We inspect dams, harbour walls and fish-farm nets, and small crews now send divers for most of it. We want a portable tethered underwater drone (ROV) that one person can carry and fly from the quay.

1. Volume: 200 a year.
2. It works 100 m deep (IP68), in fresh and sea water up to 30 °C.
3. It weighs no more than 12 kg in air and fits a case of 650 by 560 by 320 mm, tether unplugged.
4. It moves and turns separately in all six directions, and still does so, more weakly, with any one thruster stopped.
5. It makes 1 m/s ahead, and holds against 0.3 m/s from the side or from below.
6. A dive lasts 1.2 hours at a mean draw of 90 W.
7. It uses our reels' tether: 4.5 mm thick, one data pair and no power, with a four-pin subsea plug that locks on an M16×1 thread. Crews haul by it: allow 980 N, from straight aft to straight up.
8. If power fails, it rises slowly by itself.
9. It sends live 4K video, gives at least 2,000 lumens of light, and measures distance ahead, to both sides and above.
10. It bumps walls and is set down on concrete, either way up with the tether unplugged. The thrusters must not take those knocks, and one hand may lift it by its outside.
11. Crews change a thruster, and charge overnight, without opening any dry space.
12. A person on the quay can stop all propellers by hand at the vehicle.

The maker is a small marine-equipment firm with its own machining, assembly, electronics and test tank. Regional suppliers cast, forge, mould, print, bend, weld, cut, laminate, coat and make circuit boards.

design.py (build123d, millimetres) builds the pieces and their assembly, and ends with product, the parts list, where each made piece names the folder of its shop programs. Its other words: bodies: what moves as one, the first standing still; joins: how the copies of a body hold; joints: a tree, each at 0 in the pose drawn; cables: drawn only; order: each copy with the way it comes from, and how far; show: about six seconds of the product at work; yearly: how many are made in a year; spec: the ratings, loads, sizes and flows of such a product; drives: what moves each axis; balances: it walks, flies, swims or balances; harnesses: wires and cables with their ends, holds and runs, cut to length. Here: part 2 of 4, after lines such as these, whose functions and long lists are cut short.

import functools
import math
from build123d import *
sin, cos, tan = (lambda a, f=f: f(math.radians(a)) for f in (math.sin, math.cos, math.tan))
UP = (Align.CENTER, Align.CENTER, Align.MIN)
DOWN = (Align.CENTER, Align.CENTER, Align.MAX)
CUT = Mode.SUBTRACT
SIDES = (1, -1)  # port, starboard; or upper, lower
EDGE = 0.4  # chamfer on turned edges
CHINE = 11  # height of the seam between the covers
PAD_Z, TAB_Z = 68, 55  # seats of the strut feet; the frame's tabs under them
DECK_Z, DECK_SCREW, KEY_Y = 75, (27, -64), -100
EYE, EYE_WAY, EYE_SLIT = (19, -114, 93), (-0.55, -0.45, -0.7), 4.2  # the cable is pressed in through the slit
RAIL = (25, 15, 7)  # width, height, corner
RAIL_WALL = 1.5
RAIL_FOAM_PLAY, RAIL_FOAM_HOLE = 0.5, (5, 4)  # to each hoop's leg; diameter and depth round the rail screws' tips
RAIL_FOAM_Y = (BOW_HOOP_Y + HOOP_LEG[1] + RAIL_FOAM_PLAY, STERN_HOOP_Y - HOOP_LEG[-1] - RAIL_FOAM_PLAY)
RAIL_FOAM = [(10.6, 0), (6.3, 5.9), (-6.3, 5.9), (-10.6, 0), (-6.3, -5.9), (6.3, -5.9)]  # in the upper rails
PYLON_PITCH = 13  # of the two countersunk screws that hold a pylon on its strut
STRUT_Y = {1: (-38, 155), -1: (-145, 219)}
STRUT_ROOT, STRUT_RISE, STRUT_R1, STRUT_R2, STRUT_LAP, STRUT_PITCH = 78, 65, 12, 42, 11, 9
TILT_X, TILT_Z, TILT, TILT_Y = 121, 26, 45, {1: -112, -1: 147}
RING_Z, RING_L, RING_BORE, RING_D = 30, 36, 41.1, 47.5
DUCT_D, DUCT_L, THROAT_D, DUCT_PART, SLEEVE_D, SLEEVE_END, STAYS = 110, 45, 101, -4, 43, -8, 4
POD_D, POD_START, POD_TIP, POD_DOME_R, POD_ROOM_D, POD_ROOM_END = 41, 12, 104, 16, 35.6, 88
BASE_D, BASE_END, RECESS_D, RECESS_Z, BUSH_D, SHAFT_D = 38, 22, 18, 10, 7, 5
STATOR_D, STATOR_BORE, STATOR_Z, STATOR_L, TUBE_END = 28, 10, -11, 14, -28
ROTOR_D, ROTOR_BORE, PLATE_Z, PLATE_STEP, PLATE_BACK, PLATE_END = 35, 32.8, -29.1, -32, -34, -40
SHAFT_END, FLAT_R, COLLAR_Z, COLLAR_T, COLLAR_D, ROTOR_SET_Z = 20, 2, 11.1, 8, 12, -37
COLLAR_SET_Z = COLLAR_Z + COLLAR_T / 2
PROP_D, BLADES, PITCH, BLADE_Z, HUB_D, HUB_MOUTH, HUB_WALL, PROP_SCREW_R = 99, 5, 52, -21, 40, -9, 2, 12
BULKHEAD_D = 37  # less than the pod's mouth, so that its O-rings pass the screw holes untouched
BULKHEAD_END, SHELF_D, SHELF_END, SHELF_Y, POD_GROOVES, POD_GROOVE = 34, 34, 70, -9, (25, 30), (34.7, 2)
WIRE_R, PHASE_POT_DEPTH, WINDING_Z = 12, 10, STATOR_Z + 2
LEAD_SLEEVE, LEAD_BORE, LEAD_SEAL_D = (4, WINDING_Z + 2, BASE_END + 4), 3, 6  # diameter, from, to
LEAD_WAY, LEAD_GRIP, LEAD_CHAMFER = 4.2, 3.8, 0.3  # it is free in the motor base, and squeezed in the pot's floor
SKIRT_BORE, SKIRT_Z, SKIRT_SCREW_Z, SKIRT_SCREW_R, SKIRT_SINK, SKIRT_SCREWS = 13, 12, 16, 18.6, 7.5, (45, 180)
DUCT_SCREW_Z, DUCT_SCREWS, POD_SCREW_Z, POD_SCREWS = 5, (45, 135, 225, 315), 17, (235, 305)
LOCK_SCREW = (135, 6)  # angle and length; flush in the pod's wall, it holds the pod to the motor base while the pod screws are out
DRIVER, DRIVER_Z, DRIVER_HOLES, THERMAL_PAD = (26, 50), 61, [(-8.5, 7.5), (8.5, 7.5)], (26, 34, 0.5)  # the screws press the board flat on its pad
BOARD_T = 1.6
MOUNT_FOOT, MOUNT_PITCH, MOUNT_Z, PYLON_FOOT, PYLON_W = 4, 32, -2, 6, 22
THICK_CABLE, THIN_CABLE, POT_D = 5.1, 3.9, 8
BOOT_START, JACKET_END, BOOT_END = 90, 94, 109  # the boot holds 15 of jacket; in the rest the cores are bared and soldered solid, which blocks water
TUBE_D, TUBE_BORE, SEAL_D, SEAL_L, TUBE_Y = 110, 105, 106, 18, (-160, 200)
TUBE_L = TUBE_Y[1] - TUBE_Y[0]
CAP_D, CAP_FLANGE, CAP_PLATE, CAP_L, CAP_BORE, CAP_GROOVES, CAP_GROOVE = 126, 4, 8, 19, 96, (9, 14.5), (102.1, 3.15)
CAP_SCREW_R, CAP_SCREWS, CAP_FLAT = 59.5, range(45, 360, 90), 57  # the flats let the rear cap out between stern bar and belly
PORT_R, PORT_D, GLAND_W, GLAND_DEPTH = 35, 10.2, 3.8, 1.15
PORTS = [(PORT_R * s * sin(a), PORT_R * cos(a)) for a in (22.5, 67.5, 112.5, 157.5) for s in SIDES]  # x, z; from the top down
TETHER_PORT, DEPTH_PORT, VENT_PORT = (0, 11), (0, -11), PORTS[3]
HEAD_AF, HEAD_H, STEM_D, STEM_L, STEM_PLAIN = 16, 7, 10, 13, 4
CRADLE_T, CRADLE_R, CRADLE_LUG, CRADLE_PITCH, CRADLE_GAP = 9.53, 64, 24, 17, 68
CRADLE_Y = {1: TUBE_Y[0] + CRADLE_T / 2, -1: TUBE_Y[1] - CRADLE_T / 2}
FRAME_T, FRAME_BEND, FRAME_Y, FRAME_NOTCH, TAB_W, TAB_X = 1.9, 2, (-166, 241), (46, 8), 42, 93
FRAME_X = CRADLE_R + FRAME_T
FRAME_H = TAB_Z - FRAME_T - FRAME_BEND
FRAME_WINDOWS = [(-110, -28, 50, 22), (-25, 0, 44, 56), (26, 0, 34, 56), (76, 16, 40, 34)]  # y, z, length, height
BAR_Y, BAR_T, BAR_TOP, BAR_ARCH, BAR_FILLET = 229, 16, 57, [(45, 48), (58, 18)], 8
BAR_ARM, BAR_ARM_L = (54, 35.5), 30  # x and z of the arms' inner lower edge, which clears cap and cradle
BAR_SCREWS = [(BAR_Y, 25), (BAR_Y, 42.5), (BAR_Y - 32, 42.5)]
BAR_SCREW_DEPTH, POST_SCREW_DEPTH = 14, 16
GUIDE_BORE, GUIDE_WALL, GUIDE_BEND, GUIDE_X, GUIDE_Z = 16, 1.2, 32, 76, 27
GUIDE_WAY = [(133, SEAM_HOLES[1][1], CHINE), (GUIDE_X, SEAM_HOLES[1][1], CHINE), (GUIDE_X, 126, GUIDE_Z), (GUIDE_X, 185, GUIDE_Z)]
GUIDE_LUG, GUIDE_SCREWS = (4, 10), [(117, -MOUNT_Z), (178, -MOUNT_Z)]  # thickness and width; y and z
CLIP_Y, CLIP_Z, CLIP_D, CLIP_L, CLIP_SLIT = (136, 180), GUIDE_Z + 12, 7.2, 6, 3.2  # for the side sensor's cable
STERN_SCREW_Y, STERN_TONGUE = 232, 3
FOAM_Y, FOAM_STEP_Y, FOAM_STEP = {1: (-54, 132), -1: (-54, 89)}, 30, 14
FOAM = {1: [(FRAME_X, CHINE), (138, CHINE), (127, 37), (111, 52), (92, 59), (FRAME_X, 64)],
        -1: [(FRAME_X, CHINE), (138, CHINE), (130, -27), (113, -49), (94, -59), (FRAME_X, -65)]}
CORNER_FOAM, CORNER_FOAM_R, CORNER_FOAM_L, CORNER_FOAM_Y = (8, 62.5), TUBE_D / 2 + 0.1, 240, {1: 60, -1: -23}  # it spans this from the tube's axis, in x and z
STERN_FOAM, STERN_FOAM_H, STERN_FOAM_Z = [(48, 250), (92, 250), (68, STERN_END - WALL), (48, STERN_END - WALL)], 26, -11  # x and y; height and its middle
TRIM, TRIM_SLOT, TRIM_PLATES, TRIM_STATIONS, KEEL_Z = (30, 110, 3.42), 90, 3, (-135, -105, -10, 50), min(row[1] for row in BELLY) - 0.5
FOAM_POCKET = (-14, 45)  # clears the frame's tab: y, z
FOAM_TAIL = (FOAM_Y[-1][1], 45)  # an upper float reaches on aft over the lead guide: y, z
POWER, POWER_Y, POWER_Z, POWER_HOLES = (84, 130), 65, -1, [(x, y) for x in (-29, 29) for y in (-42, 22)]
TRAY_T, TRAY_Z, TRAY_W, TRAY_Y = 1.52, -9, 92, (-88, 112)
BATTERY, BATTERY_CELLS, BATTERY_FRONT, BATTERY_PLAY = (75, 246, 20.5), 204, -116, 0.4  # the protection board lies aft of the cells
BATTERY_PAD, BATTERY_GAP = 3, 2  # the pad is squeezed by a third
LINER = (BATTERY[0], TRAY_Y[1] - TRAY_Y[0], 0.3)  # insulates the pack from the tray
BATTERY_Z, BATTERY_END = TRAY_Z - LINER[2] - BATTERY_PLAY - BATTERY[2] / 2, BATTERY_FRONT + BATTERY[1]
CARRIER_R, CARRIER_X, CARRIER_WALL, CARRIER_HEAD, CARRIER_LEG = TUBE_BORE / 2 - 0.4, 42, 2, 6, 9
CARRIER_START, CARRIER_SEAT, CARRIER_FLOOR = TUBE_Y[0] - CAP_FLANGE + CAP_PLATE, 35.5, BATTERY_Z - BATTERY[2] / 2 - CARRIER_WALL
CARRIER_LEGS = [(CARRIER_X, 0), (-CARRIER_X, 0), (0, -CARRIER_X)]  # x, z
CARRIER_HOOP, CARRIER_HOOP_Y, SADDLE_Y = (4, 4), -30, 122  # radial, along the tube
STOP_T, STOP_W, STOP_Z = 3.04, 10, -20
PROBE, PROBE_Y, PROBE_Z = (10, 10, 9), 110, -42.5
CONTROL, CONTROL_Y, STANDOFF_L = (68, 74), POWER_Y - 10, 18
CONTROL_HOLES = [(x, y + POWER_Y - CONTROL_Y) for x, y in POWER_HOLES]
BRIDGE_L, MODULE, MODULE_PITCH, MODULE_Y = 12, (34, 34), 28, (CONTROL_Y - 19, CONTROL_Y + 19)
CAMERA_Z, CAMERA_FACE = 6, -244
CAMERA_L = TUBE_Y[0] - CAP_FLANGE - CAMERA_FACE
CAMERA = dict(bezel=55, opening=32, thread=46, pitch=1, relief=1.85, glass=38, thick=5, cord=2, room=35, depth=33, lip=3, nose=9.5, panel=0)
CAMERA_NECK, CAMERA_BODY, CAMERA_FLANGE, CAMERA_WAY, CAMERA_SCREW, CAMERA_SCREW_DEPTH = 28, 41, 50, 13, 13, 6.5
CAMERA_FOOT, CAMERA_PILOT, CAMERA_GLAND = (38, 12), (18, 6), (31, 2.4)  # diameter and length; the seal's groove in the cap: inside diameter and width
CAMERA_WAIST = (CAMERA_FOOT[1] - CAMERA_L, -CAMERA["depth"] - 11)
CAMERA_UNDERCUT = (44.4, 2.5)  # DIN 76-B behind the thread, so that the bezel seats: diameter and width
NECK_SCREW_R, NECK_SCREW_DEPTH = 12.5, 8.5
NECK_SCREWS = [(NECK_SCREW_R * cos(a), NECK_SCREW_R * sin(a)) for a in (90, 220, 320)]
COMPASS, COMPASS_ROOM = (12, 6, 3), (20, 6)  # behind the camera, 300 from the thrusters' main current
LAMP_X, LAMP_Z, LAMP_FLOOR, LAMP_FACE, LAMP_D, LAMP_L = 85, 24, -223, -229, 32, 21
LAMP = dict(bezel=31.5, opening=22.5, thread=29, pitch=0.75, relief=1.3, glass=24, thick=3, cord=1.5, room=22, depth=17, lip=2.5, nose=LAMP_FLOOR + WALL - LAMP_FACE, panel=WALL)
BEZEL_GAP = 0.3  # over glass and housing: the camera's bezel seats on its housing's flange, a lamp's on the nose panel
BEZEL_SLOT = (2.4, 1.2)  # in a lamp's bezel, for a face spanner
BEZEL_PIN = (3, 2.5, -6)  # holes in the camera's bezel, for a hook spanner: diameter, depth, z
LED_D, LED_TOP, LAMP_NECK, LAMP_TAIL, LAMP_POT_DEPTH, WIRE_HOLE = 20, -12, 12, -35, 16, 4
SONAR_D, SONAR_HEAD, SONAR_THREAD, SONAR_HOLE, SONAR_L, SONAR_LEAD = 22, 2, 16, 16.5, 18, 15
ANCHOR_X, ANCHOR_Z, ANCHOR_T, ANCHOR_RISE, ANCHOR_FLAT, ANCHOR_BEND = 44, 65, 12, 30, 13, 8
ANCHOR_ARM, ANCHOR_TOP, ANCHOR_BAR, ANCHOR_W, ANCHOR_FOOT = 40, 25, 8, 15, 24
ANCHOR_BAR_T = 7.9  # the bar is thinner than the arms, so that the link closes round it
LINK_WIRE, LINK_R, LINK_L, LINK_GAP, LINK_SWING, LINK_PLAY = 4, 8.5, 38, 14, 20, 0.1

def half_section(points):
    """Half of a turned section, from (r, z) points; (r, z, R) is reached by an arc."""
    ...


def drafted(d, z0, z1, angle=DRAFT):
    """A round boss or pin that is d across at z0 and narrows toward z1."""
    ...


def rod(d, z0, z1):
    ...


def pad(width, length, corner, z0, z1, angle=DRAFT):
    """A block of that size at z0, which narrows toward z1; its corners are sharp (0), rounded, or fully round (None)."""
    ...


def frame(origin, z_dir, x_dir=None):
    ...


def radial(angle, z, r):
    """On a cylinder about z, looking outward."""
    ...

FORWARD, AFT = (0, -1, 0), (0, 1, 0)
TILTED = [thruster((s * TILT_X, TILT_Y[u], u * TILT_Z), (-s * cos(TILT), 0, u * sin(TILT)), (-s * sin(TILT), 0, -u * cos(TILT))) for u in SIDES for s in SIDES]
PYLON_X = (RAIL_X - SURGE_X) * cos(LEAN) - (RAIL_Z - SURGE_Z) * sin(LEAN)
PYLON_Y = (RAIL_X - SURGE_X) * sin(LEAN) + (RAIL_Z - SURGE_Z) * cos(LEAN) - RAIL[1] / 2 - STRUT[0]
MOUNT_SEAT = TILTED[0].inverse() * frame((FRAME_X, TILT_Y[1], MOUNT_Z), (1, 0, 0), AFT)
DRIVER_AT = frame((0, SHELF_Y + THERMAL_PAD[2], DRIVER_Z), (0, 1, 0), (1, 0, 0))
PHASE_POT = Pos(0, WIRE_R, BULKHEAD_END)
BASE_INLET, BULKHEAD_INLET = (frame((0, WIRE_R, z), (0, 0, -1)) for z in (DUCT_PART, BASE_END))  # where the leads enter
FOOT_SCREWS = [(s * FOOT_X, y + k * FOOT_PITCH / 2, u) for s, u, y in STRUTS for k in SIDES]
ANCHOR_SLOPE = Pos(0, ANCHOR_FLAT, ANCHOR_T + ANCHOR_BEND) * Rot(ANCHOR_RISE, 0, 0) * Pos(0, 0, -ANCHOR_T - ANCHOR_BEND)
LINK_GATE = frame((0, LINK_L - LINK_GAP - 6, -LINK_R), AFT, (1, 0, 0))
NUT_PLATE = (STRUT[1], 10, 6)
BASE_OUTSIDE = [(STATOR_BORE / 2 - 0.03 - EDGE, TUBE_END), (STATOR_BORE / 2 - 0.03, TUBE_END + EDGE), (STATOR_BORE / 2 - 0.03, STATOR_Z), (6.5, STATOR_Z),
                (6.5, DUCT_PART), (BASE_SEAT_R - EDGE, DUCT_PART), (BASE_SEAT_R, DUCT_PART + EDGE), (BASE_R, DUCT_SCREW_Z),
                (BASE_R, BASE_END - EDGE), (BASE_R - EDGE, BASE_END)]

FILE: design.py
BASE_INSIDE = [(RECESS_D / 2 + 0.5, BASE_END), (RECESS_D / 2, BASE_END - 0.5), (RECESS_D / 2, RECESS_Z), (BUSH_D / 2, RECESS_Z), (BUSH_D / 2, TUBE_END)]
DUCT_SCREW_DEPTH = 8.5


def make_motor_base():
    with BuildPart() as base:
        revolve(half_section(BASE_OUTSIDE + BASE_INSIDE), Axis.Z)
        with Locations(*[radial(a, DUCT_SCREW_Z, BASE_D / 2) for a in DUCT_SCREWS]):
            Hole(1.5, DUCT_SCREW_DEPTH)
        with Locations(*[radial(a, POD_SCREW_Z, BASE_D / 2) for a in POD_SCREWS], radial(0, COLLAR_SET_Z, BASE_D / 2)):
            Hole(2, 12)  # the last lets a key reach the collar
        with Locations(radial(LOCK_SCREW[0], POD_SCREW_Z, BASE_D / 2)):
            Hole(1.5, LOCK_SCREW[1])
        with Locations(BASE_INLET):
            CounterSinkHole(LEAD_WAY / 2, LEAD_WAY / 2 + LEAD_CHAMFER, BASE_END - DUCT_PART, 90)
        with Locations(*[radial(a, SKIRT_SCREW_Z, BASE_D / 2) for a in SKIRT_SCREWS]):
            CounterSinkHole(1.5, SKIRT_SINK / 2, 12, 90)
    return base.part


def make_sleeve_bearing():
    with BuildPart() as sleeve:
        Cylinder(5.5, 1, align=UP)
        Cylinder(BUSH_D / 2, 4, align=DOWN)
        chamfer(sleeve.edges().sort_by(Axis.Z)[0], 0.3)
        Hole(SHAFT_D / 2 + 0.02)
    return sleeve.part


def make_stator():
    middle = Plane.XY.offset(STATOR_Z - STATOR_L / 2)
    with BuildPart() as stator:
        with BuildSketch(middle):
            Circle(STATOR_D / 2)
            Circle(STATOR_D / 2 - 1.2, mode=CUT)
            with PolarLocations(STATOR_D / 2, 9, 70):
                Rectangle(4, 2, mode=CUT)
            with PolarLocations(9.8, 9, 90):
                Rectangle(7, 2.6)
            Circle(7)
            Circle(STATOR_BORE / 2, mode=CUT)
        extrude(amount=STATOR_L / 2, both=True)
        with BuildSketch(middle):
            with PolarLocations(10.1, 9, 90):
                Rectangle(4.6, 5.2)
        extrude(amount=STATOR_L / 2 + 2, both=True)
    return stator.part


def make_magnet_ring():
    with BuildPart() as ring:
        add(rod(ROTOR_D, PLATE_STEP, STATOR_Z + 1))
        add(rod(ROTOR_BORE, PLATE_STEP, STATOR_Z + 1), mode=CUT)
        with BuildSketch(Plane.XY.offset(STATOR_Z)):
            with PolarLocations(STATOR_D / 2 + 1.5, 12):
                Rectangle(2.2, 6)
        extrude(amount=-STATOR_L)
    return ring.part


PLATE_OUTSIDE = [(ROTOR_BORE / 2 - EDGE, PLATE_Z), (ROTOR_BORE / 2 - 0.04, PLATE_Z - EDGE), (ROTOR_BORE / 2 - 0.04, PLATE_STEP), (ROTOR_D / 2, PLATE_STEP),
                 (ROTOR_D / 2, PLATE_BACK), (5.5, PLATE_BACK), (5.5, PLATE_END + EDGE), (5.5 - EDGE, PLATE_END)]


def make_rotor_plate():
    with BuildPart() as plate:
        revolve(half_section([*PLATE_OUTSIDE, (SHAFT_D / 2, PLATE_END), (SHAFT_D / 2, PLATE_Z)]), Axis.Z)
        with PolarLocations(PROP_SCREW_R, 2, 90):
            Hole(1.5)
        add(radial(0, ROTOR_SET_Z, 0) * rod(3, 0, 6), mode=CUT)
    return plate.part


SHAFT_R = SHAFT_D / 2 - 0.01
SHAFT_OUTSIDE = [(SHAFT_R - 0.3, SHAFT_END), (SHAFT_R, SHAFT_END - 0.3), (SHAFT_R, PLATE_END + 0.3), (SHAFT_R - 0.3, PLATE_END)]
FLAT_L = 8


def make_shaft():
    with BuildPart() as shaft:
        revolve(half_section([*SHAFT_OUTSIDE, (0, PLATE_END), (0, SHAFT_END)]), Axis.Z)
        with Locations((FLAT_R + 1, 0, SHAFT_END), (FLAT_R + 1, 0, PLATE_END)):
            Box(2, SHAFT_D, 2 * FLAT_L, mode=CUT)
    return shaft.part


def make_shaft_collar():
    with BuildPart() as collar:
        Cylinder(COLLAR_D / 2, COLLAR_T, align=UP)
        chamfer(collar.edges().filter_by(GeomType.CIRCLE), EDGE)
        Hole(SHAFT_D / 2)
        add(radial(0, COLLAR_T / 2, 0) * rod(3, 0, COLLAR_D), mode=CUT)
    return collar.part


def grooved(r, grooves, groove):
    """Points of a spigot's O-ring grooves, toward +z."""
    root, width = groove
    return [p for z in grooves for p in ((r, z - width / 2), (root / 2, z - width / 2), (root / 2, z + width / 2), (r, z + width / 2))]


BULKHEAD_R = BULKHEAD_D / 2 - 0.04
SKIRT_R = RECESS_D / 2 - 0.05
SKIRT_OUTSIDE = [(SKIRT_R - EDGE, SKIRT_Z), (SKIRT_R, SKIRT_Z + EDGE), (SKIRT_R, BASE_END)]
SKIRT_HOLES = [*(radial(a, SKIRT_SCREW_Z, SKIRT_R) for a in SKIRT_SCREWS), radial(0, COLLAR_SET_Z, SKIRT_R)]  # the last lets a key reach the collar
BULKHEAD_OUTSIDE = [(BULKHEAD_R - EDGE, BASE_END), (BULKHEAD_R, BASE_END + EDGE), (BULKHEAD_R, BULKHEAD_END), (SHELF_D / 2, BULKHEAD_END), (SHELF_D / 2, SHELF_END)]


def make_pod_bulkhead():
    """Shuts the driver's room, and cools the driver on its shelf. Two screws in the motor base pin its skirt, so the pod pulls off alone."""
    with BuildPart() as bulkhead:
        revolve(half_section([*SKIRT_OUTSIDE, *BULKHEAD_OUTSIDE[:2], *grooved(BULKHEAD_R, POD_GROOVES, POD_GROOVE), *BULKHEAD_OUTSIDE[2:],
                              (0, SHELF_END), (0, BASE_END), (SKIRT_BORE / 2, BASE_END), (SKIRT_BORE / 2, SKIRT_Z)]), Axis.Z)
        with Locations((0, SHELF_Y, BULKHEAD_END)):
            Box(BASE_D, BASE_D, SHELF_END, align=(Align.CENTER, Align.MIN, Align.MIN), mode=CUT)
        with Locations(PHASE_POT):
            CounterBoreHole(LEAD_GRIP / 2, POT_D / 2, PHASE_POT_DEPTH)
        with Locations(BULKHEAD_INLET):
            CounterSinkHole(LEAD_GRIP / 2, LEAD_GRIP / 2 + LEAD_CHAMFER, 1, 90)
        with Locations(*SKIRT_HOLES):
            Hole(1.6, 4)
        add([DRIVER_AT * Pos(*hole) * rod(2.5, 0, -10) for hole in DRIVER_HOLES], mode=CUT)
    return bulkhead.part


def make_lead_seal():
    """Epoxy paste joins the winding's coat to the sleeve, and shuts the sleeve's end before the pot is poured."""
    with BuildPart() as bead:
        add(rod(LEAD_SEAL_D, WINDING_Z, DUCT_PART))
        add(rod(*LEAD_SLEEVE), mode=CUT)
    return bead.part


def make_phase_potting():
    """Poured under vacuum: it fills sleeve and pot in one."""
    with BuildPart() as resin:
        add(rod(POT_D, BULKHEAD_END - PHASE_POT_DEPTH, BULKHEAD_END))
        add(rod(*LEAD_SLEEVE), mode=CUT)
        add(rod(LEAD_BORE, *LEAD_SLEEVE[1:]))
    return resin.part


POD_OUTSIDE = [(POD_D / 2 - POD_DOME_R, POD_TIP), (POD_D / 2, POD_TIP - POD_DOME_R, POD_DOME_R), (POD_D / 2, POD_START)]
POD_INSIDE = [(BASE_D / 2 + EDGE, POD_START), (BASE_D / 2, POD_START + 1), (BASE_D / 2, BASE_END), (BULKHEAD_D / 2, BASE_END + 1.4), (BULKHEAD_D / 2, BULKHEAD_END),
              (POD_ROOM_D / 2, BULKHEAD_END), (POD_ROOM_D / 2, POD_ROOM_END), (12.5, POD_ROOM_END + 9.5), (12.5, POD_ROOM_END + 10)]


def make_pod():
    with BuildPart() as pod:
        revolve(half_section([*POD_OUTSIDE, *POD_INSIDE, (0, POD_INSIDE[-1][1]), (0, POD_TIP)]), Axis.Z)
        with Locations((0, 0, POD_TIP)):
            Hole(POT_D / 2)
        with Locations(*[radial(a, POD_SCREW_Z, POD_D / 2) for a in POD_SCREWS]):
            Cylinder(2.25, 8, mode=CUT)
        with Locations(radial(LOCK_SCREW[0], POD_SCREW_Z, POD_D / 2)):
            Cylinder(1.6, 8, mode=CUT)
    return pod.part


def make_pod_boot():
    """Cast in the pod's tip round the cable; its cone eases the bend outside."""
    (wide, low), (narrow, high), floor = POD_INSIDE[-3:]
    with BuildPart() as boot:
        revolve(half_section([(0, low), (wide, low), (narrow, high), floor, (POT_D / 2, floor[1]), (POT_D / 2, POD_TIP), (POD_D / 2 - POD_DOME_R, POD_TIP),
                              (THICK_CABLE / 2 + 0.6, BOOT_END), (0, BOOT_END)]), Axis.Z)
        split(bisect_by=Plane.XY.offset(BOOT_START))
    return boot.part


def board(size, holes, d):
    with BuildPart() as laminate:
        with BuildSketch():
            RectangleRounded(*size, 2)
            with Locations(*holes):
                Circle(d / 2, mode=CUT)
        extrude(amount=BOARD_T)
    return laminate.part


def make_thruster_driver_board():
    return board(DRIVER, DRIVER_HOLES, 2.7)


def thermal_pad_outline():
    with BuildSketch() as outline:
        with Locations((0, (DRIVER[1] - THERMAL_PAD[1]) / 2)):
            RectangleRounded(*THERMAL_PAD[:2], 2)
        with Locations(*DRIVER_HOLES):
            Circle(1.5, mode=CUT)
    return outline.sketch


def make_thermal_pad():
    with BuildPart() as sheet:
        extrude(thermal_pad_outline(), THERMAL_PAD[2])
    return sheet.part


RING_ENDS = (RING_Z - RING_L / 2, RING_Z + RING_L / 2)
PYLON_RING_SCREWS = [(a, z) for a in POD_SCREWS for z in (POD_SCREW_Z, 2 * RING_Z - POD_SCREW_Z)]  # the second pair serves the other side
PYLON_INSERTS = [frame((PYLON_X, PYLON_Y, RING_Z + k * STRUT_PITCH / 2), (0, 1, 0), (1, 0, 0)) for k in SIDES]
LAP_INSERTS = [frame((PYLON_X + k * PYLON_PITCH / 2, PYLON_Y, RING_Z), (0, 1, 0), (1, 0, 0)) for k in SIDES]


def web(a, b, thick, z0, z1):
    """A drafted wall from point a to point b."""
    a, b = Vector(a), Vector(b)
    return frame((a + b) / 2, (0, 0, 1), b - a) * pad((b - a).length, thick, 0, z0, z1)


def ring_bore():
    return [drafted(RING_BORE, RING_Z, end, -0.75) for end in RING_ENDS]


def pylon_moulding():
    """Ring, two webs and a foot, drafted both ways from the middle."""
    foot_y = PYLON_Y - PYLON_FOOT / 2
    with BuildPart() as pylon:
        for end in RING_ENDS:
            add(drafted(RING_D, RING_Z, end))
            add([web((x, 10), (PYLON_X + k * 5, foot_y), 3.2, RING_Z, end) for x, k in ((13, 1), (-17, -1))])
            add(Pos(PYLON_X, foot_y) * pad(PYLON_W, PYLON_FOOT, 1.5, RING_Z, end))
        add(ring_bore(), mode=CUT)
    return pylon.part


def make_thruster_pylon():
    with BuildPart() as pylon:
        add(pylon_moulding())
        with Locations(*[radial(a, z, RING_D / 2) for a, z in PYLON_RING_SCREWS]):
            Cylinder(2.25, 10, mode=CUT)
        with Locations(*PYLON_INSERTS):
            Hole(2.5, PYLON_FOOT + 3)
        with Locations(*LAP_INSERTS):
            Hole(2, PYLON_FOOT - 1)
    return pylon.part


MOUNT_HOLES = [MOUNT_SEAT * Pos(k * MOUNT_PITCH / 2, 0, MOUNT_FOOT) for k in SIDES]


def mount_limit():
    """All that lies outboard of the mount's seat and below its ring's end."""
    corners = [(FRAME_X, -90), (FRAME_X, FRAME_NOTCH[1]), (FRAME_X + MOUNT_FOOT + 0.5, FRAME_NOTCH[1] + 2), (FRAME_X + MOUNT_FOOT + 0.5, 120), (300, 120), (300, -90)]
    with BuildPart() as limit:
        with BuildSketch(Plane(TILTED[0].inverse() * Plane.XZ.offset(-TILT_Y[1]).location)):
            Polygon(*corners[::-1], align=None)
        extrude(amount=80, both=True)
        split(bisect_by=Plane.XY.offset(RING_ENDS[1]), keep=Keep.BOTTOM)
    return limit.part


def mount_moulding():
    """Ring, two webs and a slanted foot on the side frame."""
    with BuildPart() as foot:
        add(Pos(0, 56) * pad(MOUNT_PITCH + 13, 22, 3, RING_Z + 4, 0))
        add(MOUNT_SEAT * pad(80, 80, 0, -2, MOUNT_FOOT, 0), mode=Mode.INTERSECT)
    with BuildPart() as mount:
        add(drafted(RING_D + 0.6, RING_ENDS[1] + 1, RING_ENDS[0]))
        add([web((k * 8, 15), (k * 8, 64), 3.6, RING_ENDS[1] + 1, RING_ENDS[0]) for k in SIDES])
        add(foot.part)
        add(mount_limit(), mode=Mode.INTERSECT)
        add(ring_bore(), mode=CUT)
    return mount.part


def make_thruster_mount():
    with BuildPart() as mount:
        add(mount_moulding())
        with Locations(*[radial(a, POD_SCREW_Z, RING_D / 2) for a in POD_SCREWS], *MOUNT_HOLES):
            Cylinder(2.25, 10, mode=CUT)
    return mount.part


# ================================================================ pressure housing
TUBE_MOUTH = [(SEAL_D / 2 + 0.9, TUBE_L / 2), (SEAL_D / 2, TUBE_L / 2 - 2.5), (SEAL_D / 2, TUBE_L / 2 - SEAL_L), (TUBE_BORE / 2, TUBE_L / 2 - SEAL_L - 1)]


def make_pressure_tube():
    with BuildPart() as tube:
        revolve(half_section([(TUBE_D / 2, TUBE_L / 2), *TUBE_MOUTH, *[(r, -z) for r, z in TUBE_MOUTH[::-1]], (TUBE_D / 2, -TUBE_L / 2)]), Axis.Z)
    return tube.part


SPIGOT_R = SEAL_D / 2 - 0.05
CAP_OUTSIDE = [(SPIGOT_R - 0.5, -CAP_L), (SPIGOT_R, 1 - CAP_L), (SPIGOT_R, -CAP_FLANGE), (CAP_D / 2, -CAP_FLANGE), (CAP_D / 2, -EDGE), (CAP_D / 2 - EDGE, 0)]
VENT_HOLE = (VENT_PORT[0], -VENT_PORT[1])  # tapped, so that the valve goes in and out from outside
VENT_PLAIN, VENT_BORE, VENT_RELIEF = 1.5, 10.5, 2.5  # the valve's neck, and the bore that clears it and its thread's run-out
CAP_HOLES = {1: PORTS, -1: [p for p in (*PORTS, TETHER_PORT, DEPTH_PORT) if math.dist(p, VENT_HOLE) > 1]}
CAMERA_PORT, CAMERA_PORT_D = (0, CAMERA_Z), CAMERA_PILOT[0] + 0.2
LEG_SCREW_DEPTH = 6.3
JACK_HOLES = [(s * CAP_SCREW_R, 0) for s in SIDES]  # two cap screws, run in here, press the cap off its cradle


def cap(end):
    with BuildPart() as lid:
        revolve(half_section([*CAP_OUTSIDE[:2], *grooved(SPIGOT_R, [-z for z in CAP_GROOVES[::-1]], CAP_GROOVE), *CAP_OUTSIDE[2:],
                              (0, 0), (0, -CAP_PLATE), (CAP_BORE / 2, -CAP_PLATE), (CAP_BORE / 2, -CAP_L)]), Axis.Z)
        with Locations(*CAP_HOLES[end]):
            CounterBoreHole(PORT_D / 2, (PORT_D + GLAND_W) / 2, GLAND_DEPTH, CAP_PLATE + 1)
        with PolarLocations(CAP_SCREW_R, len(CAP_SCREWS), CAP_SCREWS[0]):
            Hole(1.7, CAP_FLANGE + 1)
        with Locations(*JACK_HOLES):
            Hole(1.5, CAP_FLANGE + 1)
        Box(2 * CAP_D, 2 * CAP_FLAT, 3 * CAP_L, mode=Mode.INTERSECT)
        if end > 0:
            add([Pos(leg) * rod(3, -CAP_PLATE, LEG_SCREW_DEPTH - CAP_PLATE) for leg in CARRIER_LEGS], mode=CUT)
            with Locations(CAMERA_PORT):
                Hole(CAMERA_PORT_D / 2)
                with Locations(*NECK_SCREWS):
                    Hole(1.7)
            with BuildSketch():
                with Locations(CAMERA_PORT):
                    Circle(CAMERA_GLAND[0] / 2 + CAMERA_GLAND[1])
                    Circle(CAMERA_GLAND[0] / 2, mode=CUT)
            extrude(amount=-GLAND_DEPTH, mode=CUT)
        else:
            with Locations(VENT_HOLE):
                CounterBoreHole(STEM_D / 2, (PORT_D + GLAND_W) / 2, GLAND_DEPTH, CAP_PLATE + 1)
                Hole(VENT_BORE / 2, VENT_RELIEF)
    return lid.part


def make_front_cap():
    return cap(1)


def make_rear_cap():
    return cap(-1)


STEM_OUTSIDE = [(STEM_D / 2 - 0.7, -STEM_L), (STEM_D / 2, 0.7 - STEM_L), (STEM_D / 2, 0)]
HEAD_CHAMFER = [(HEAD_AF / 2 - 0.2, HEAD_H), (HEAD_AF / 2 + 1.8, HEAD_H - 1.2)]


def port_bolt(bore=0, depth=0):
    """A bought unit with hexagon head and M10 x 1 stem, sealed by an O-ring under the head."""
    with BuildPart() as bolt:
        with BuildSketch():
            RegularPolygon(HEAD_AF / 2, 6, major_radius=False)
        extrude(amount=HEAD_H)
        revolve(half_section([*HEAD_CHAMFER, (HEAD_AF, HEAD_H)]), Axis.Z, mode=CUT)
        revolve(half_section([*STEM_OUTSIDE, (0, 0), (0, -STEM_L)]), Axis.Z)
        if bore:
            with Locations((0, 0, HEAD_H)):
                Hole(bore / 2, depth)
    return bolt.part


def make_bulkhead_socket(size):
    """For a circular plug of size M8 or M5."""
    return port_bolt(size, 5)


def make_depth_sensor():
    return port_bolt(3.4, 2)


def make_relief_valve():
    with BuildPart() as valve:
        add([port_bolt(), rod(13, HEAD_H, HEAD_H + 12)])
        chamfer(valve.edges().sort_by(Axis.Z)[-1], 1)
        with Locations(*[radial(a, HEAD_H + 4, 6.5) for a in range(0, 360, 90)], Pos(0, 0, -STEM_L)):
            Cylinder(2.5, 4, mode=CUT)
    return valve.part


def cradle_outline():
    """Open at the top, where plugs and cables pass."""
    with BuildSketch() as outline:
        Circle(CRADLE_R - 0.2)
        RectangleRounded(2 * CRADLE_R, 2 * CRADLE_LUG, 2)
        Circle(TUBE_D / 2 + 0.15, mode=CUT)
        Rectangle(CRADLE_GAP, TUBE_D, align=(Align.CENTER, Align.MIN), mode=CUT)
    return outline.sketch


CRADLE_HOLES = [frame((s * CRADLE_R, k * CRADLE_PITCH, 0), (s, 0, 0), (0, 0, 1)) for s in SIDES for k in (-1, 0, 1)]


def make_cradle():
    with BuildPart() as ring:
        extrude(cradle_outline(), CRADLE_T / 2, both=True)
        with PolarLocations(CAP_SCREW_R, len(CAP_SCREWS), CAP_SCREWS[0]):
            Hole(1.5)
        with Locations(*CRADLE_HOLES):
            Hole(2, 14)
    return ring.part


CRADLE_SCREWS = [(CRADLE_Y[end], z) for end in SIDES for z in (0, -end * CRADLE_PITCH)]
MOUNT_NUTS = [(TILT_Y[u] + k * MOUNT_PITCH / 2, u * MOUNT_Z) for u in SIDES for k in SIDES]
WEB_NUTS = [*MOUNT_NUTS, *GUIDE_SCREWS, (STERN_SCREW_Y, CHINE)]
CLINCH_HOLE, TIE_BRIDGE, TIE_PITCH = 5.4, (210, GUIDE_Z), 9


def frame_web():
    """The side frame's flat face: y and z."""
    with BuildSketch() as face:
        with Locations((sum(FRAME_Y) / 2, 0)):
            Rectangle(FRAME_Y[1] - FRAME_Y[0], 2 * FRAME_H)
        with Locations((TILT_Y[1] - 20, FRAME_NOTCH[1] + FRAME_H)):
            RectangleRounded(2 * FRAME_NOTCH[0] + 40, 2 * FRAME_H, 12, mode=CUT)
        with Locations((TILT_Y[-1], -FRAME_NOTCH[1] - FRAME_H)):
            RectangleRounded(2 * FRAME_NOTCH[0], 2 * FRAME_H, 12, mode=CUT)
        for y, z, length, height in FRAME_WINDOWS:
            with Locations((y, z)):
                RectangleRounded(length, height, 10, mode=CUT)
        with Locations(*CRADLE_SCREWS):
            Circle(2.25, mode=CUT)
        with Locations(*BAR_SCREWS):
            Circle(3.2, mode=CUT)
        with Locations(*WEB_NUTS):
            Circle(CLINCH_HOLE / 2, mode=CUT)
        with Locations(TIE_BRIDGE), GridLocations(0, TIE_PITCH, 1, 2):
            Circle(1.75, mode=CUT)
    return face.sketch


def side_frame(side):
    with BuildPart() as sheet:
        extrude(Plane.YZ.offset(CRADLE_R) * frame_web(), FRAME_T)
        for level in SIDES:
            with BuildSketch(*[Plane.XZ.offset(-y) for y in STRUT_Y[level]]):
                with BuildLine():
                    centre = (FRAME_X + FRAME_BEND, level * FRAME_H)
                    inner, outer = (CenterArc(centre, FRAME_BEND, 180, -90 * level), CenterArc(centre, FRAME_BEND + FRAME_T, 180, -90 * level))
                    Polyline(inner @ 1, (TAB_X, level * (TAB_Z - FRAME_T)), (TAB_X, level * TAB_Z), outer @ 1)
                    Line(inner @ 0, outer @ 0)
                make_face()
            extrude(amount=TAB_W / 2, both=True)
        with Locations(*[(x, y, u * TAB_Z) for x, y, u in FOOT_SCREWS if x > 0]):
            Cylinder(CLINCH_HOLE / 2, 3 * FRAME_T, mode=CUT)
        if side < 0:
            mirror(about=Plane.YZ, mode=Mode.REPLACE)
    return sheet.part


def make_port_side_frame():
    return side_frame(1)


def make_starboard_side_frame():
    return side_frame(-1)


BAR_HOLES = [frame((s * CRADLE_R, z, BAR_Y - y), (s, 0, 0), (0, 0, 1)) for s in SIDES for y, z in BAR_SCREWS]
POST_HOLES = [frame((s * ANCHOR_X, BAR_TOP, 0), (0, 1, 0), (1, 0, 0)) for s in SIDES]


def bar_outline():
    """An arch, under which the rear cap passes."""
    half = [*BAR_ARCH, (CRADLE_R, BAR_ARCH[1][1]), (CRADLE_R, BAR_TOP - 4), (CRADLE_R - 10, BAR_TOP)]
    with BuildSketch() as outline:
        Polygon(*half, *[(-x, z) for x, z in half[::-1]], align=None)
        fillet(outline.vertices().group_by(Axis.Y)[1], BAR_FILLET)
    return outline.sketch


def make_stern_bar():
    """Its two arms reach forward along the side frames, and spread the tether's moment."""
    with BuildPart() as bar:
        extrude(bar_outline(), BAR_T / 2, both=True)
        with BuildSketch(Plane.XY.offset(BAR_T / 2)):
            add(bar_outline())
            Rectangle(2 * BAR_ARM[0], 3 * BAR_TOP, mode=CUT)
            Rectangle(3 * CRADLE_R, 2 * BAR_ARM[1], mode=CUT)
        extrude(amount=BAR_ARM_L)
        with Locations(*POST_HOLES):
            Hole(3, POST_SCREW_DEPTH)
        with Locations(*BAR_HOLES):
            Hole(3, BAR_SCREW_DEPTH)
    return bar.part


def lead_guide(side):
    """Keeps the surge thruster's lead, and in its clips the side sensor's, off the tilted thruster."""
    thick, wide = GUIDE_LUG
    with BuildLine() as centre:
        FilletPolyline(*GUIDE_WAY, radius=GUIDE_BEND)
    inlet = Plane(GUIDE_WAY[0], z_dir=(1, 0, 0))
    with BuildPart() as guide:
        with BuildSketch(inlet):
            Circle(GUIDE_BORE / 2 + GUIDE_WALL)
        sweep(path=centre.wire())
        with BuildSketch(Plane.YZ.offset(FRAME_X)):
            for y, z in GUIDE_SCREWS:
                with Locations((y, z)):
                    Circle(wide / 2)
                    Rectangle(wide, GUIDE_Z + 2 - z, align=(Align.CENTER, Align.MIN))
                    Circle(2.25, mode=CUT)
        extrude(amount=thick)
        with BuildSketch(*[Plane.XZ.offset(-y) for y in CLIP_Y]):
            with Locations((GUIDE_X, CLIP_Z)):
                Circle(CLIP_D / 2)
                Circle(THIN_CABLE / 2, mode=CUT)
                Rectangle(CLIP_SLIT, CLIP_D, align=(Align.CENTER, Align.MIN), mode=CUT)
        extrude(amount=CLIP_L / 2, both=True)
        with BuildSketch(inlet):
            Circle(GUIDE_BORE / 2)
        sweep(path=centre.wire(), mode=CUT)
        if side < 0:
            mirror(about=Plane.YZ, mode=Mode.REPLACE)
    return guide.part


def make_port_lead_guide():
    return lead_guide(1)


def make_starboard_lead_guide():
    return lead_guide(-1)


def trim_outline():
    with BuildSketch() as outline:
        RectangleRounded(*TRIM[:2], 8)
        SlotCenterToCenter(TRIM_SLOT, 4.3, rotation=90, mode=CUT)
    return outline.sketch


def make_trim_weight():
    with BuildPart() as weight:
        extrude(trim_outline(), TRIM[2])
    return weight.part


def float_block(side, level):
    """Rigid foam that fills the side bay; the step in it leaves a way for sensor and cables."""
    start, end = FOAM_Y[level]
    with BuildPart() as foam:
        with BuildSketch(Plane.XZ.offset(-(start + end) / 2)):
            Polygon(*[(side * x, z) for x, z in FOAM[level]][::side * level], align=None)
        extrude(amount=(end - start) / 2, both=True)
        with Locations((0, FOAM_STEP_Y, CHINE)):
            Box(300, 100, 2 * FOAM_STEP, align=(Align.CENTER, Align.MIN, Align.CENTER), mode=CUT)
        with Locations((0, *FOAM_POCKET)):
            Box(300, 100, 50, align=(Align.CENTER, Align.MAX, Align.MIN), mode=CUT)
        with Locations((0, *FOAM_TAIL)):
            Box(300, 100, 50, align=(Align.CENTER, Align.MIN, Align.MAX), mode=CUT)
    return foam.part


def make_upper_port_float():
    return float_block(1, 1)


def make_upper_starboard_float():
    return float_block(-1, 1)


def make_lower_port_float():
    return float_block(1, -1)


def make_lower_starboard_float():
    return float_block(-1, -1)

def corner_section():
    """Stands on its corner, with the hollow for the tube upward."""
    near, far = CORNER_FOAM
    with BuildSketch() as section:
        with Locations((0, -(near + far) * cos(45))):
            Rectangle(far - near, far - near, rotation=45)
        Circle(CORNER_FOAM_R, mode=CUT)
    return section.sketch


def make_corner_float():
    """Fills a corner between tube, side frame and cover."""
    with BuildPart() as foam:
        extrude(corner_section(), CORNER_FOAM_L / 2, both=True)
    return foam.part


def make_stern_float():
    """Stands on the stern cap's end wall, outboard of the leads."""
    with BuildPart() as foam:
        with BuildSketch():
            Polygon(*STERN_FOAM, align=None)
        extrude(amount=STERN_FOAM_H / 2, both=True)
    return foam.part


NUT_NOTCH = (NUT_PLATE[0] + 0.2, RAIL_WALL + NUT_PLATE[2] - RAIL[1] / 2)  # length, floor


def make_rail_float():
    """Lies between the hoops' legs, and so holds the nut plate in its notch over the rail's holes."""
    with BuildPart() as foam:
        with BuildSketch(Plane.YZ.offset(RAIL_FOAM_Y[0])):
            Polygon(*RAIL_FOAM, align=None)
        extrude(amount=RAIL_FOAM_Y[1] - RAIL_FOAM_Y[0])
        with Locations((STRUT_Y[1][0], 0, NUT_NOTCH[1])):
            Box(NUT_NOTCH[0], *RAIL[:2], align=DOWN, mode=CUT)
            with GridLocations(STRUT_PITCH, 0, 2, 1):
                Cylinder(RAIL_FOAM_HOLE[0] / 2, RAIL_FOAM_HOLE[1], align=UP, mode=CUT)
    return foam.part


# ================================================================ inside the pressure housing
TRAY_STANDOFFS = [(x, y + POWER_Y) for x, y in POWER_HOLES]
TRAY_SCREWS = [(s * CARRIER_X, y) for y in (TRAY_Y[0] + 8, CARRIER_HOOP_Y + 16, TRAY_Y[1] - 8) for s in SIDES]
STOP_SCREWS = [frame((s * CARRIER_X, BATTERY_END, STOP_Z), AFT, (1, 0, 0)) for s in SIDES]
LEG_SEATS = [frame((x, CARRIER_START + CARRIER_SEAT, z), AFT, (1, 0, 0)) for x, z in CARRIER_LEGS]
REED_Y, REED_Z, MAST_W, MAST_TOP = TRAY_Y[0] - 2 * TRAY_T, 42, 10, 50


def tray_floor():
    with BuildSketch() as floor:
        with Locations((0, sum(TRAY_Y) / 2)):
            RectangleRounded(TRAY_W, TRAY_Y[1] - TRAY_Y[0], 3)
        with Locations(*TRAY_STANDOFFS):
            Circle(2.1, mode=CUT)
        with Locations(*TRAY_SCREWS):
            Circle(1.7, mode=CUT)
    return floor.sketch


def make_tray():
    """The lid of the battery's trough, which bears the boards; its mast holds the reed switch under the deck key."""
    with BuildPart() as sheet:
        extrude(Pos(0, 0, TRAY_Z) * tray_floor(), TRAY_T)
        with BuildSketch(Plane.YZ):
            with BuildLine():
                centre = (TRAY_Y[0], TRAY_Z + 2 * TRAY_T)
                inner, outer = (CenterArc(centre, TRAY_T, 270, -90), CenterArc(centre, 2 * TRAY_T, 270, -90))
                Polyline(inner @ 1, (REED_Y + TRAY_T, MAST_TOP), (REED_Y, MAST_TOP), outer @ 1)
                Line(inner @ 0, outer @ 0)
            make_face()
        extrude(amount=MAST_W / 2, both=True)
    return sheet.part


def liner_outline():
    with BuildSketch() as outline:
        RectangleRounded(*LINER[:2], 3)
    return outline.sketch


def make_tray_liner():
    with BuildPart() as film:
        extrude(liner_outline(), LINER[2])
    return film.part


def make_battery_carrier():
    """A trough on three legs from the front cap; hoop and saddle carry it in the tube. The pack slides out aft."""
    head, room, high = BATTERY_FRONT - BATTERY_GAP, BATTERY[0] + 2 * BATTERY_PLAY, TRAY_Z - CARRIER_FLOOR
    hanging, standing = (Align.CENTER, Align.MAX), (Align.CENTER, Align.MIN)
    with BuildPart() as carrier:
        with BuildSketch(Plane.XZ.offset(-head)):
            Circle(CARRIER_X + CARRIER_LEG - 1)
            with Locations((0, CARRIER_LEG - 3)):
                Rectangle(TUBE_D, TUBE_D, align=standing, mode=CUT)
            with Locations((0, TRAY_Z)):
                Rectangle(2 * CARRIER_X - CARRIER_LEG - 2, TUBE_D, align=standing, mode=CUT)
        extrude(amount=CARRIER_HEAD)
        with BuildSketch(Plane.XZ.offset(-BATTERY_END)):
            with Locations((0, TRAY_Z)):
                Rectangle(room + 2 * CARRIER_WALL, high, align=hanging)
        extrude(amount=BATTERY_END - head + CARRIER_HEAD)
        for y in (CARRIER_HOOP_Y, SADDLE_Y):
            with BuildSketch(Plane.XZ.offset(-y)):
                Circle(CARRIER_R)
                Circle(CARRIER_R - CARRIER_HOOP[0], mode=CUT)
                if y == SADDLE_Y:
                    with Locations((0, TRAY_Z - 3)):
                        Rectangle(TUBE_D, TUBE_D, align=standing, mode=CUT)
            extrude(amount=CARRIER_HOOP[1] / 2, both=True)
        with Locations(*LEG_SEATS):
            Cylinder(CARRIER_LEG / 2, CARRIER_SEAT, align=DOWN)
            add([rod(3.4, 0, -CARRIER_SEAT), rod(6.2, 0, CARRIER_HEAD)], mode=CUT)
        with Locations(*[(x, y, TRAY_Z) for x, y in TRAY_SCREWS]):
            Cylinder(3.5, 11, align=DOWN)
            Cylinder(1.15, 10, align=DOWN, mode=CUT)
        with Locations(*STOP_SCREWS):
            Cylinder(4, 9, align=DOWN)
            Cylinder(2, 7, align=DOWN, mode=CUT)
        with Locations((0, PROBE_Y, PROBE_Z)):
            Box(*PROBE[:2], CARRIER_FLOOR - PROBE_Z, align=UP)
        with Locations((0, head, TRAY_Z)):
            Box(room, TUBE_L, high - CARRIER_WALL, align=(Align.CENTER, Align.MIN, Align.MAX), mode=CUT)
        with BuildSketch(Plane.XY.offset(CARRIER_FLOOR)):
            with Locations((0, BATTERY_FRONT + BATTERY_CELLS / 2)), GridLocations(0, BATTERY_CELLS / 3, 1, 3):
                RectangleRounded(52, 52, 10)
        extrude(amount=CARRIER_WALL, mode=CUT)
    return carrier.part


def stop_outline():
    with BuildSketch() as outline:
        SlotCenterToCenter(2 * CARRIER_X, STOP_W)
        with GridLocations(2 * CARRIER_X, 0, 2, 1):
            Circle(1.7, mode=CUT)
    return outline.sketch


def make_battery_stop():
    with BuildPart() as strip:
        extrude(stop_outline(), STOP_T)
    return strip.part


def make_battery():
    """Twelve 18650 cells, four abreast, and their protection board, in a shrink sleeve."""
    with BuildPart() as pack:
        with BuildSketch(Plane.XZ):
            with GridLocations((BATTERY[0] - BATTERY[2]) / 3, 0, 4, 1):
                RectangleRounded(BATTERY[2], BATTERY[2], 8)
        extrude(amount=-BATTERY_CELLS)
        with BuildSketch(Plane.XZ.offset(-BATTERY[1])):
            RectangleRounded(BATTERY[0], BATTERY[2], 8)
        extrude(amount=BATTERY[1] - BATTERY_CELLS)
    return pack.part


def battery_pad_outline():
    with BuildSketch() as outline:
        RectangleRounded(BATTERY[0] - 3, BATTERY[2] - 2.5, 4)
    return outline.sketch


def make_battery_pad():
    with BuildPart() as sheet:
        extrude(battery_pad_outline(), BATTERY_PAD)
    return sheet.part


OUTLETS = [(26.2, -1), (-26.2, -1), (30.5, 1), (-30.5, 1), (12, -1), (-12, -1), (16, 1), (-16, 1)]  # by thruster: x, and bow (-1) or stern edge
OUTLET_Y, OUTLET_PEG = 56.4, 4.32


def make_power_board():
    with BuildPart() as laminate:
        add(board(POWER, POWER_HOLES, 3.2))
        with Locations(*[(x, edge * (OUTLET_Y + OUTLET_PEG)) for x, edge in OUTLETS]):
            Hole(1.5)  # pegs of Micro-Fit 3.0 headers
    return laminate.part


def make_control_board():
    return board(CONTROL, CONTROL_HOLES, 3.2)


MODULE_SCREWS = [(k * MODULE_PITCH / 2, y + k * MODULE_PITCH / 2) for y in MODULE_Y for k in SIDES]


def bridge_outline():
    with BuildSketch() as outline:
        with Locations((0, CONTROL_Y)):
            RectangleRounded(CONTROL[0] - 2, CONTROL[1], 4)
            with GridLocations(CONTROL[0], 0, 2, 1):
                RectangleRounded(32, CONTROL[1] - 20, 5, mode=CUT)
        with Locations(*TRAY_STANDOFFS):
            Circle(1.7, mode=CUT)
        with Locations(*MODULE_SCREWS):
            Circle(1.2, mode=CUT)
    return outline.sketch


def make_module_bridge():
    with BuildPart() as sheet:
        extrude(bridge_outline(), TRAY_T)
    return sheet.part


def module(chip):
    """A bought board on two tapped feet."""
    with BuildPart() as unit:
        with Locations(*[(k * MODULE_PITCH / 2, k * MODULE_PITCH / 2) for k in SIDES]) as feet:
            Cylinder(2.2, 3, align=UP)
        with Locations((0, 0, 3)):
            Box(*MODULE, BOARD_T, align=UP)
            Box(chip, chip, BOARD_T + 3, align=UP)
            with PolarLocations(MODULE[0] / 2 - 2.5, 4):
                Box(5, 14, BOARD_T + 4.2, align=UP)
        with Locations(*feet.locations):
            Hole(1)
    return unit.part


def make_video_encoder():
    return module(16)


def make_tether_modem():
    return module(12)


def small_block(*size):
    with BuildPart() as block:
        Box(*size, align=UP)
        fillet(block.edges().filter_by(Axis.Z), 1)
    return block.part


def make_reed_switch():
    return small_block(16, 5, 4)


def make_leak_probe():
    return small_block(*PROBE)


def make_compass():
    return small_block(*COMPASS)


# ================================================================ camera, lamps and sensors: z = 0 is the glass's outer face
def window_seat(size):
    """The bore from the mouth inward: O-ring, glass, room."""
    glass, cord = size["glass"] / 2, size["cord"]
    return [(glass + 0.78 * cord, 0), (glass + 0.78 * cord, -1.35 * cord), (glass + 0.1, -1.35 * cord), (glass + 0.1, -size["thick"]),
            (size["room"] / 2, -size["thick"]), (size["room"] / 2, -size["depth"])]


def threaded_nose(size):
    return [(size["thread"] / 2 - 0.5, 0), (size["thread"] / 2, -0.5), (size["thread"] / 2, -size["nose"])]


def bezel_outside(size):
    return [(size["bezel"] / 2, size["panel"] - size["nose"]), (size["bezel"] / 2, size["lip"] - 1), (size["bezel"] / 2 - 1, size["lip"])]


def bezel_inside(size):
    opening, thread, land = size["opening"] / 2, size["thread"] / 2, BEZEL_GAP + 0.5
    return [(opening + size["lip"] - land, size["lip"]), (opening, land), (opening, BEZEL_GAP), (thread + 0.1, BEZEL_GAP),
            (thread + 0.1, BEZEL_GAP - size["relief"]), (thread, BEZEL_GAP - size["relief"]), (thread, size["panel"] - size["nose"])]


def glass(size):
    with BuildPart() as pane:
        Cylinder(size["glass"] / 2, size["thick"], align=DOWN)
        chamfer(pane.edges().filter_by(GeomType.CIRCLE), 0.3)
    return pane.part


CAMERA_TAIL = -CAMERA_L - CAMERA_PILOT[1]
CAMERA_OUTSIDE = [*threaded_nose(CAMERA), (CAMERA_FLANGE / 2, -CAMERA["nose"]), (CAMERA_FLANGE / 2, -CAMERA["nose"] - 2), (CAMERA_BODY / 2, -CAMERA["nose"] - 4),
                  (CAMERA_BODY / 2, CAMERA_WAIST[1] + (CAMERA_BODY - CAMERA_FOOT[0]) / 2), (CAMERA_FOOT[0] / 2, CAMERA_WAIST[1]), (CAMERA_FOOT[0] / 2, EDGE - CAMERA_L),
                  (CAMERA_FOOT[0] / 2 - EDGE, -CAMERA_L), (CAMERA_PILOT[0] / 2, -CAMERA_L), (CAMERA_PILOT[0] / 2, CAMERA_TAIL + 1), (CAMERA_PILOT[0] / 2 - 1, CAMERA_TAIL)]
CAMERA_SCREWS = [(s * CAMERA_SCREW, 0, -CAMERA["depth"]) for s in SIDES]
NECK_HOLES = [frame((x, y, -CAMERA_L), (0, 0, -1)) for x, y in NECK_SCREWS]
BEZEL_PINS = [radial(a, BEZEL_PIN[2], CAMERA["bezel"] / 2) for a in (0, 180)]


def make_camera_housing():
    """Closed on the bench, and screwed by its foot to the front cap."""
    with BuildPart() as housing:
        revolve(half_section([*CAMERA_OUTSIDE, (CAMERA_WAY / 2, CAMERA_TAIL), (CAMERA_WAY / 2, -CAMERA["depth"]), *window_seat(CAMERA)[::-1]]), Axis.Z)
        with BuildSketch(Plane.XY.offset(CAMERA_WAIST[0])):
            Circle(CAMERA_FLANGE / 2)
            Circle(CAMERA_NECK / 2, mode=CUT)
        extrude(amount=CAMERA_WAIST[1] - CAMERA_WAIST[0], mode=CUT)
        with BuildSketch(Plane.XY.offset(-CAMERA["nose"])):
            Circle(CAMERA_FLANGE / 2)
            Circle(CAMERA_UNDERCUT[0] / 2, mode=CUT)
        extrude(amount=CAMERA_UNDERCUT[1], mode=CUT)
        with Locations(*NECK_HOLES):
            Hole(1.5, NECK_SCREW_DEPTH)
        with Locations(*CAMERA_SCREWS):
            Cylinder(1.5, CAMERA_SCREW_DEPTH, align=DOWN, mode=CUT)
        with Locations((0, 0, -CAMERA["depth"])):
            Cylinder(COMPASS_ROOM[0] / 2, COMPASS_ROOM[1], align=DOWN, mode=CUT)
    return housing.part


def make_camera_bezel():
    with BuildPart() as ring:
        revolve(half_section(bezel_outside(CAMERA) + bezel_inside(CAMERA)), Axis.Z)
        with Locations(*BEZEL_PINS):
            Hole(BEZEL_PIN[0] / 2, BEZEL_PIN[1])
    return ring.part


def make_camera_window():
    return glass(CAMERA)


def make_camera_module():
    with BuildPart() as camera:
        Cylinder(17, BOARD_T, align=UP)
        Box(17, 17, 12, align=UP)
        Cylinder(7, 22, align=UP)
        add(rod(19, 22, 27))
        with Locations((0, 0, 39)):
            Sphere(14, mode=CUT)
        with GridLocations(2 * CAMERA_SCREW, 0, 2, 1):
            Hole(1.6)
    return camera.part


LAMP_OUTSIDE = [*threaded_nose(LAMP), (LAMP_D / 2, -LAMP["nose"]), (LAMP_D / 2, 1 - LAMP_L), (LAMP_D / 2 - 1, -LAMP_L),
                (LAMP_NECK / 2, -LAMP_L), (LAMP_NECK / 2, LAMP_TAIL + EDGE), (LAMP_NECK / 2 - EDGE, LAMP_TAIL)]


def make_lamp_cup():
    with BuildPart() as cup:
        revolve(half_section([*LAMP_OUTSIDE, (0, LAMP_TAIL), (0, -LAMP["depth"]), *window_seat(LAMP)[::-1]]), Axis.Z)
        with Locations(frame((0, 0, LAMP_TAIL), (0, 0, -1))):
            CounterBoreHole(WIRE_HOLE / 2, POT_D / 2, LAMP_POT_DEPTH)
    return cup.part


def make_lamp_bezel():
    with BuildPart() as ring:
        revolve(half_section(bezel_outside(LAMP) + bezel_inside(LAMP)), Axis.Z)
        with Locations((0, 0, LAMP["lip"])):
            Box(2 * LAMP["bezel"], *BEZEL_SLOT, align=DOWN, mode=CUT)
    return ring.part


def make_lamp_window():
    return glass(LAMP)


REFLECTOR_RIM = -LAMP["thick"] - 0.2
REFLECTOR_INSIDE = [(LAMP["room"] / 2 - 0.7, REFLECTOR_RIM), (7, LED_TOP)]
REFLECTOR_D = LAMP["room"] - 0.2


def make_reflector():
    with BuildPart() as cone:
        revolve(half_section([*REFLECTOR_INSIDE, (REFLECTOR_D / 2, LED_TOP), (REFLECTOR_D / 2, REFLECTOR_RIM)]), Axis.Z)
    return cone.part


def make_led_module():
    with BuildPart() as led:
        add(rod(LED_D, -LAMP["depth"], LED_TOP))
        add(rod(13, LED_TOP, LED_TOP + 4))
        fillet(led.edges().sort_by(Axis.Z)[-1], 3.5)
    return led.part


def make_range_sensor():
    """Its socket lies in the tail, toward +x."""
    with BuildPart() as sensor:
        Cylinder(SONAR_D / 2, SONAR_HEAD, align=UP)
        fillet(sensor.edges().sort_by(Axis.Z)[-1], 0.8)
        Cylinder(SONAR_THREAD / 2, 10, align=DOWN)
        Cylinder(5.5, SONAR_L, align=DOWN)
    return sensor.part


# ================================================================ deck and tether
KEY_D, KEY_H, KEY_SEAT, KEY_EYE = 18, 9, 9, 3.5
KEY_STEM, KEY_PLAIN, KEY_THREAD, KEY_NOSE, KEY_L, MAGNET = 12, 1.5, 8.5, 10.4, 27, (8, 6)
MAGNET_SINK = 1  # filled with epoxy against the water
KEY_BUSH = (15, 0, 7)  # diameter, from, to
KEY_OUTSIDE = [(KEY_NOSE / 2 - EDGE, -KEY_L), (KEY_NOSE / 2, EDGE - KEY_L), (KEY_NOSE / 2, -KEY_THREAD - (KEY_STEM - KEY_NOSE) / 2), (KEY_STEM / 2, -KEY_THREAD), (KEY_STEM / 2, 0),
               (KEY_D / 2, 0), (KEY_D / 2, KEY_H - 1.5), (KEY_D / 2 - 1.5, KEY_H)]


def make_deck_block():
    """Two raised eyes lead the pods' cables down; between them sits the key."""
    eye_x, eye_y, eye_z = EYE[0], EYE[1], EYE[2] - DECK_Z
    with BuildPart() as block:
        with BuildSketch():
            with Locations((DECK_SCREW[0], DECK_SCREW[1]), (-DECK_SCREW[0], DECK_SCREW[1]), (14, KEY_Y - 2), (-14, KEY_Y - 2)):
                Circle(7)
            make_hull()
            with Locations((0, DECK_SCREW[1] + 2)):
                Circle(19, mode=CUT)
        extrude(amount=3)
        with Locations(*[(s * DECK_SCREW[0], DECK_SCREW[1]) for s in SIDES]):
            Cylinder(6.5, 10, align=UP)
            add([rod(3.4, 0, 10), rod(6.4, 4, 10)], mode=CUT)
        with Locations((0, KEY_Y)):
            Cylinder(KEY_D / 2 + 1, KEY_SEAT, align=UP)
            add([rod(KEY_STEM + 0.5, 0, KEY_SEAT), rod(*KEY_BUSH)], mode=CUT)
        for s in SIDES:
            through = Vector(s * EYE_WAY[0], *EYE_WAY[1:])
            eye = frame((s * eye_x, eye_y, eye_z), through, through.cross(Vector(0, 0, -s)))
            with Locations((s * 16.5, KEY_Y - 4)):
                Cylinder(4, eye_z + 4, align=UP)
            add(eye * rod(15, -6, 5))
            add(eye * rod(THICK_CABLE + 0.3, -12, 12), mode=CUT)
            with Locations(eye):
                Box(10, EYE_SLIT, 14, align=(Align.MIN, Align.CENTER, Align.CENTER), mode=CUT)
    return block.part


def make_switch_key():
    """Its magnet hangs just over the tube, in line with the reed switch; taking it out stops the vehicle."""
    with BuildPart() as key:
        revolve(half_section([*KEY_OUTSIDE, (0, KEY_H), (0, -KEY_L)]), Axis.Z)
        add([rod(MAGNET[0] + 0.1, -KEY_L, MAGNET[1] + MAGNET_SINK - KEY_L), radial(0, KEY_H / 2, 0) * rod(KEY_EYE, -KEY_D, KEY_D)], mode=CUT)
    return key.part


def anchor_arms():
    """The bracket's raised part, from the end of its bend."""
    with BuildSketch() as arms:
        Trapezoid(2 * ANCHOR_X + ANCHOR_W, ANCHOR_ARM, math.degrees(math.atan2(ANCHOR_ARM, ANCHOR_X + ANCHOR_W / 2 - ANCHOR_TOP)), align=(Align.CENTER, Align.MIN))
        Polygon((ANCHOR_W / 2 - ANCHOR_X, 0), (ANCHOR_X - ANCHOR_W / 2, 0),
                (ANCHOR_TOP - 5, ANCHOR_ARM - ANCHOR_BAR), (5 - ANCHOR_TOP, ANCHOR_ARM - ANCHOR_BAR), align=None, mode=CUT)
        fillet(arms.vertices().filter_by_position(Axis.Y, 1, ANCHOR_ARM), 5)
    return arms.sketch


def anchor_feet():
    with BuildSketch() as feet:
        with GridLocations(2 * ANCHOR_X, 0, 2, 1):
            Circle(ANCHOR_FOOT / 2)
            Rectangle(ANCHOR_W, ANCHOR_FLAT, align=(Align.CENTER, Align.MIN))
            Circle(3.2, mode=CUT)
    return feet.sketch


def make_tether_bracket():
    with BuildPart() as bracket:
        extrude(anchor_feet(), ANCHOR_T)
        revolve(bracket.faces().group_by(Axis.Y)[-1], Axis((0, ANCHOR_FLAT, ANCHOR_T + ANCHOR_BEND), (1, 0, 0)), ANCHOR_RISE)
        extrude(ANCHOR_SLOPE * anchor_arms(), ANCHOR_T)
        with Locations(ANCHOR_SLOPE * Pos(0, ANCHOR_ARM, ANCHOR_BAR_T)):
            Box(3 * ANCHOR_X, 2 * (ANCHOR_BAR + 2), ANCHOR_T, align=UP, mode=CUT)
    return bracket.part


def make_tether_link():
    with BuildPart() as link:
        with BuildSketch(Plane.YZ, mode=Mode.PRIVATE) as middle:
            with Locations((LINK_L / 2, 0)):
                SlotCenterToCenter(LINK_L, 2 * LINK_R)
        path = middle.sketch.wire()
        with BuildSketch(Plane(path @ 0, z_dir=path % 0)):
            Circle(LINK_WIRE / 2)
        sweep(path=path)
        add(LINK_GATE * rod(2 * LINK_WIRE, 3, LINK_GAP + 3), mode=CUT)
    return link.part


SOCKET_H, PLUG_H = 7, 54


def make_tether_socket():
    with BuildPart() as socket:
        with BuildSketch():
            RegularPolygon(10, 6, major_radius=False)
        extrude(amount=SOCKET_H)
        add([rod(16, 0, SOCKET_H + 10), rod(12, 0, -12)])
    return socket.part


def make_tether_plug():
    with BuildPart() as plug:
        revolve(half_section([(8, SOCKET_H), (11, SOCKET_H), (11, 20), (7.5, 23), (7, 34), (4.5, 40), (3.2, PLUG_H), (0, PLUG_H), (0, SOCKET_H + 10.5), (8, SOCKET_H + 10.5)]), Axis.Z)
        with PolarLocations(12, 12):
            add(rod(3.6, 0, 22), mode=CUT)
    return plug.part


# ================================================================ standard parts
BUTTON_HEADS = {2.5: (4.7, 1.4, 1.5), 3: (5.7, 1.65, 2), 4: (7.6, 2.2, 2.5), 6: (10.5, 3.3, 4)}  # ISO 7380: diameter, height, key
CAP_HEADS = {2: (3.8, 2, 1.5), 3: (5.5, 3, 2.5)}  # ISO 4762
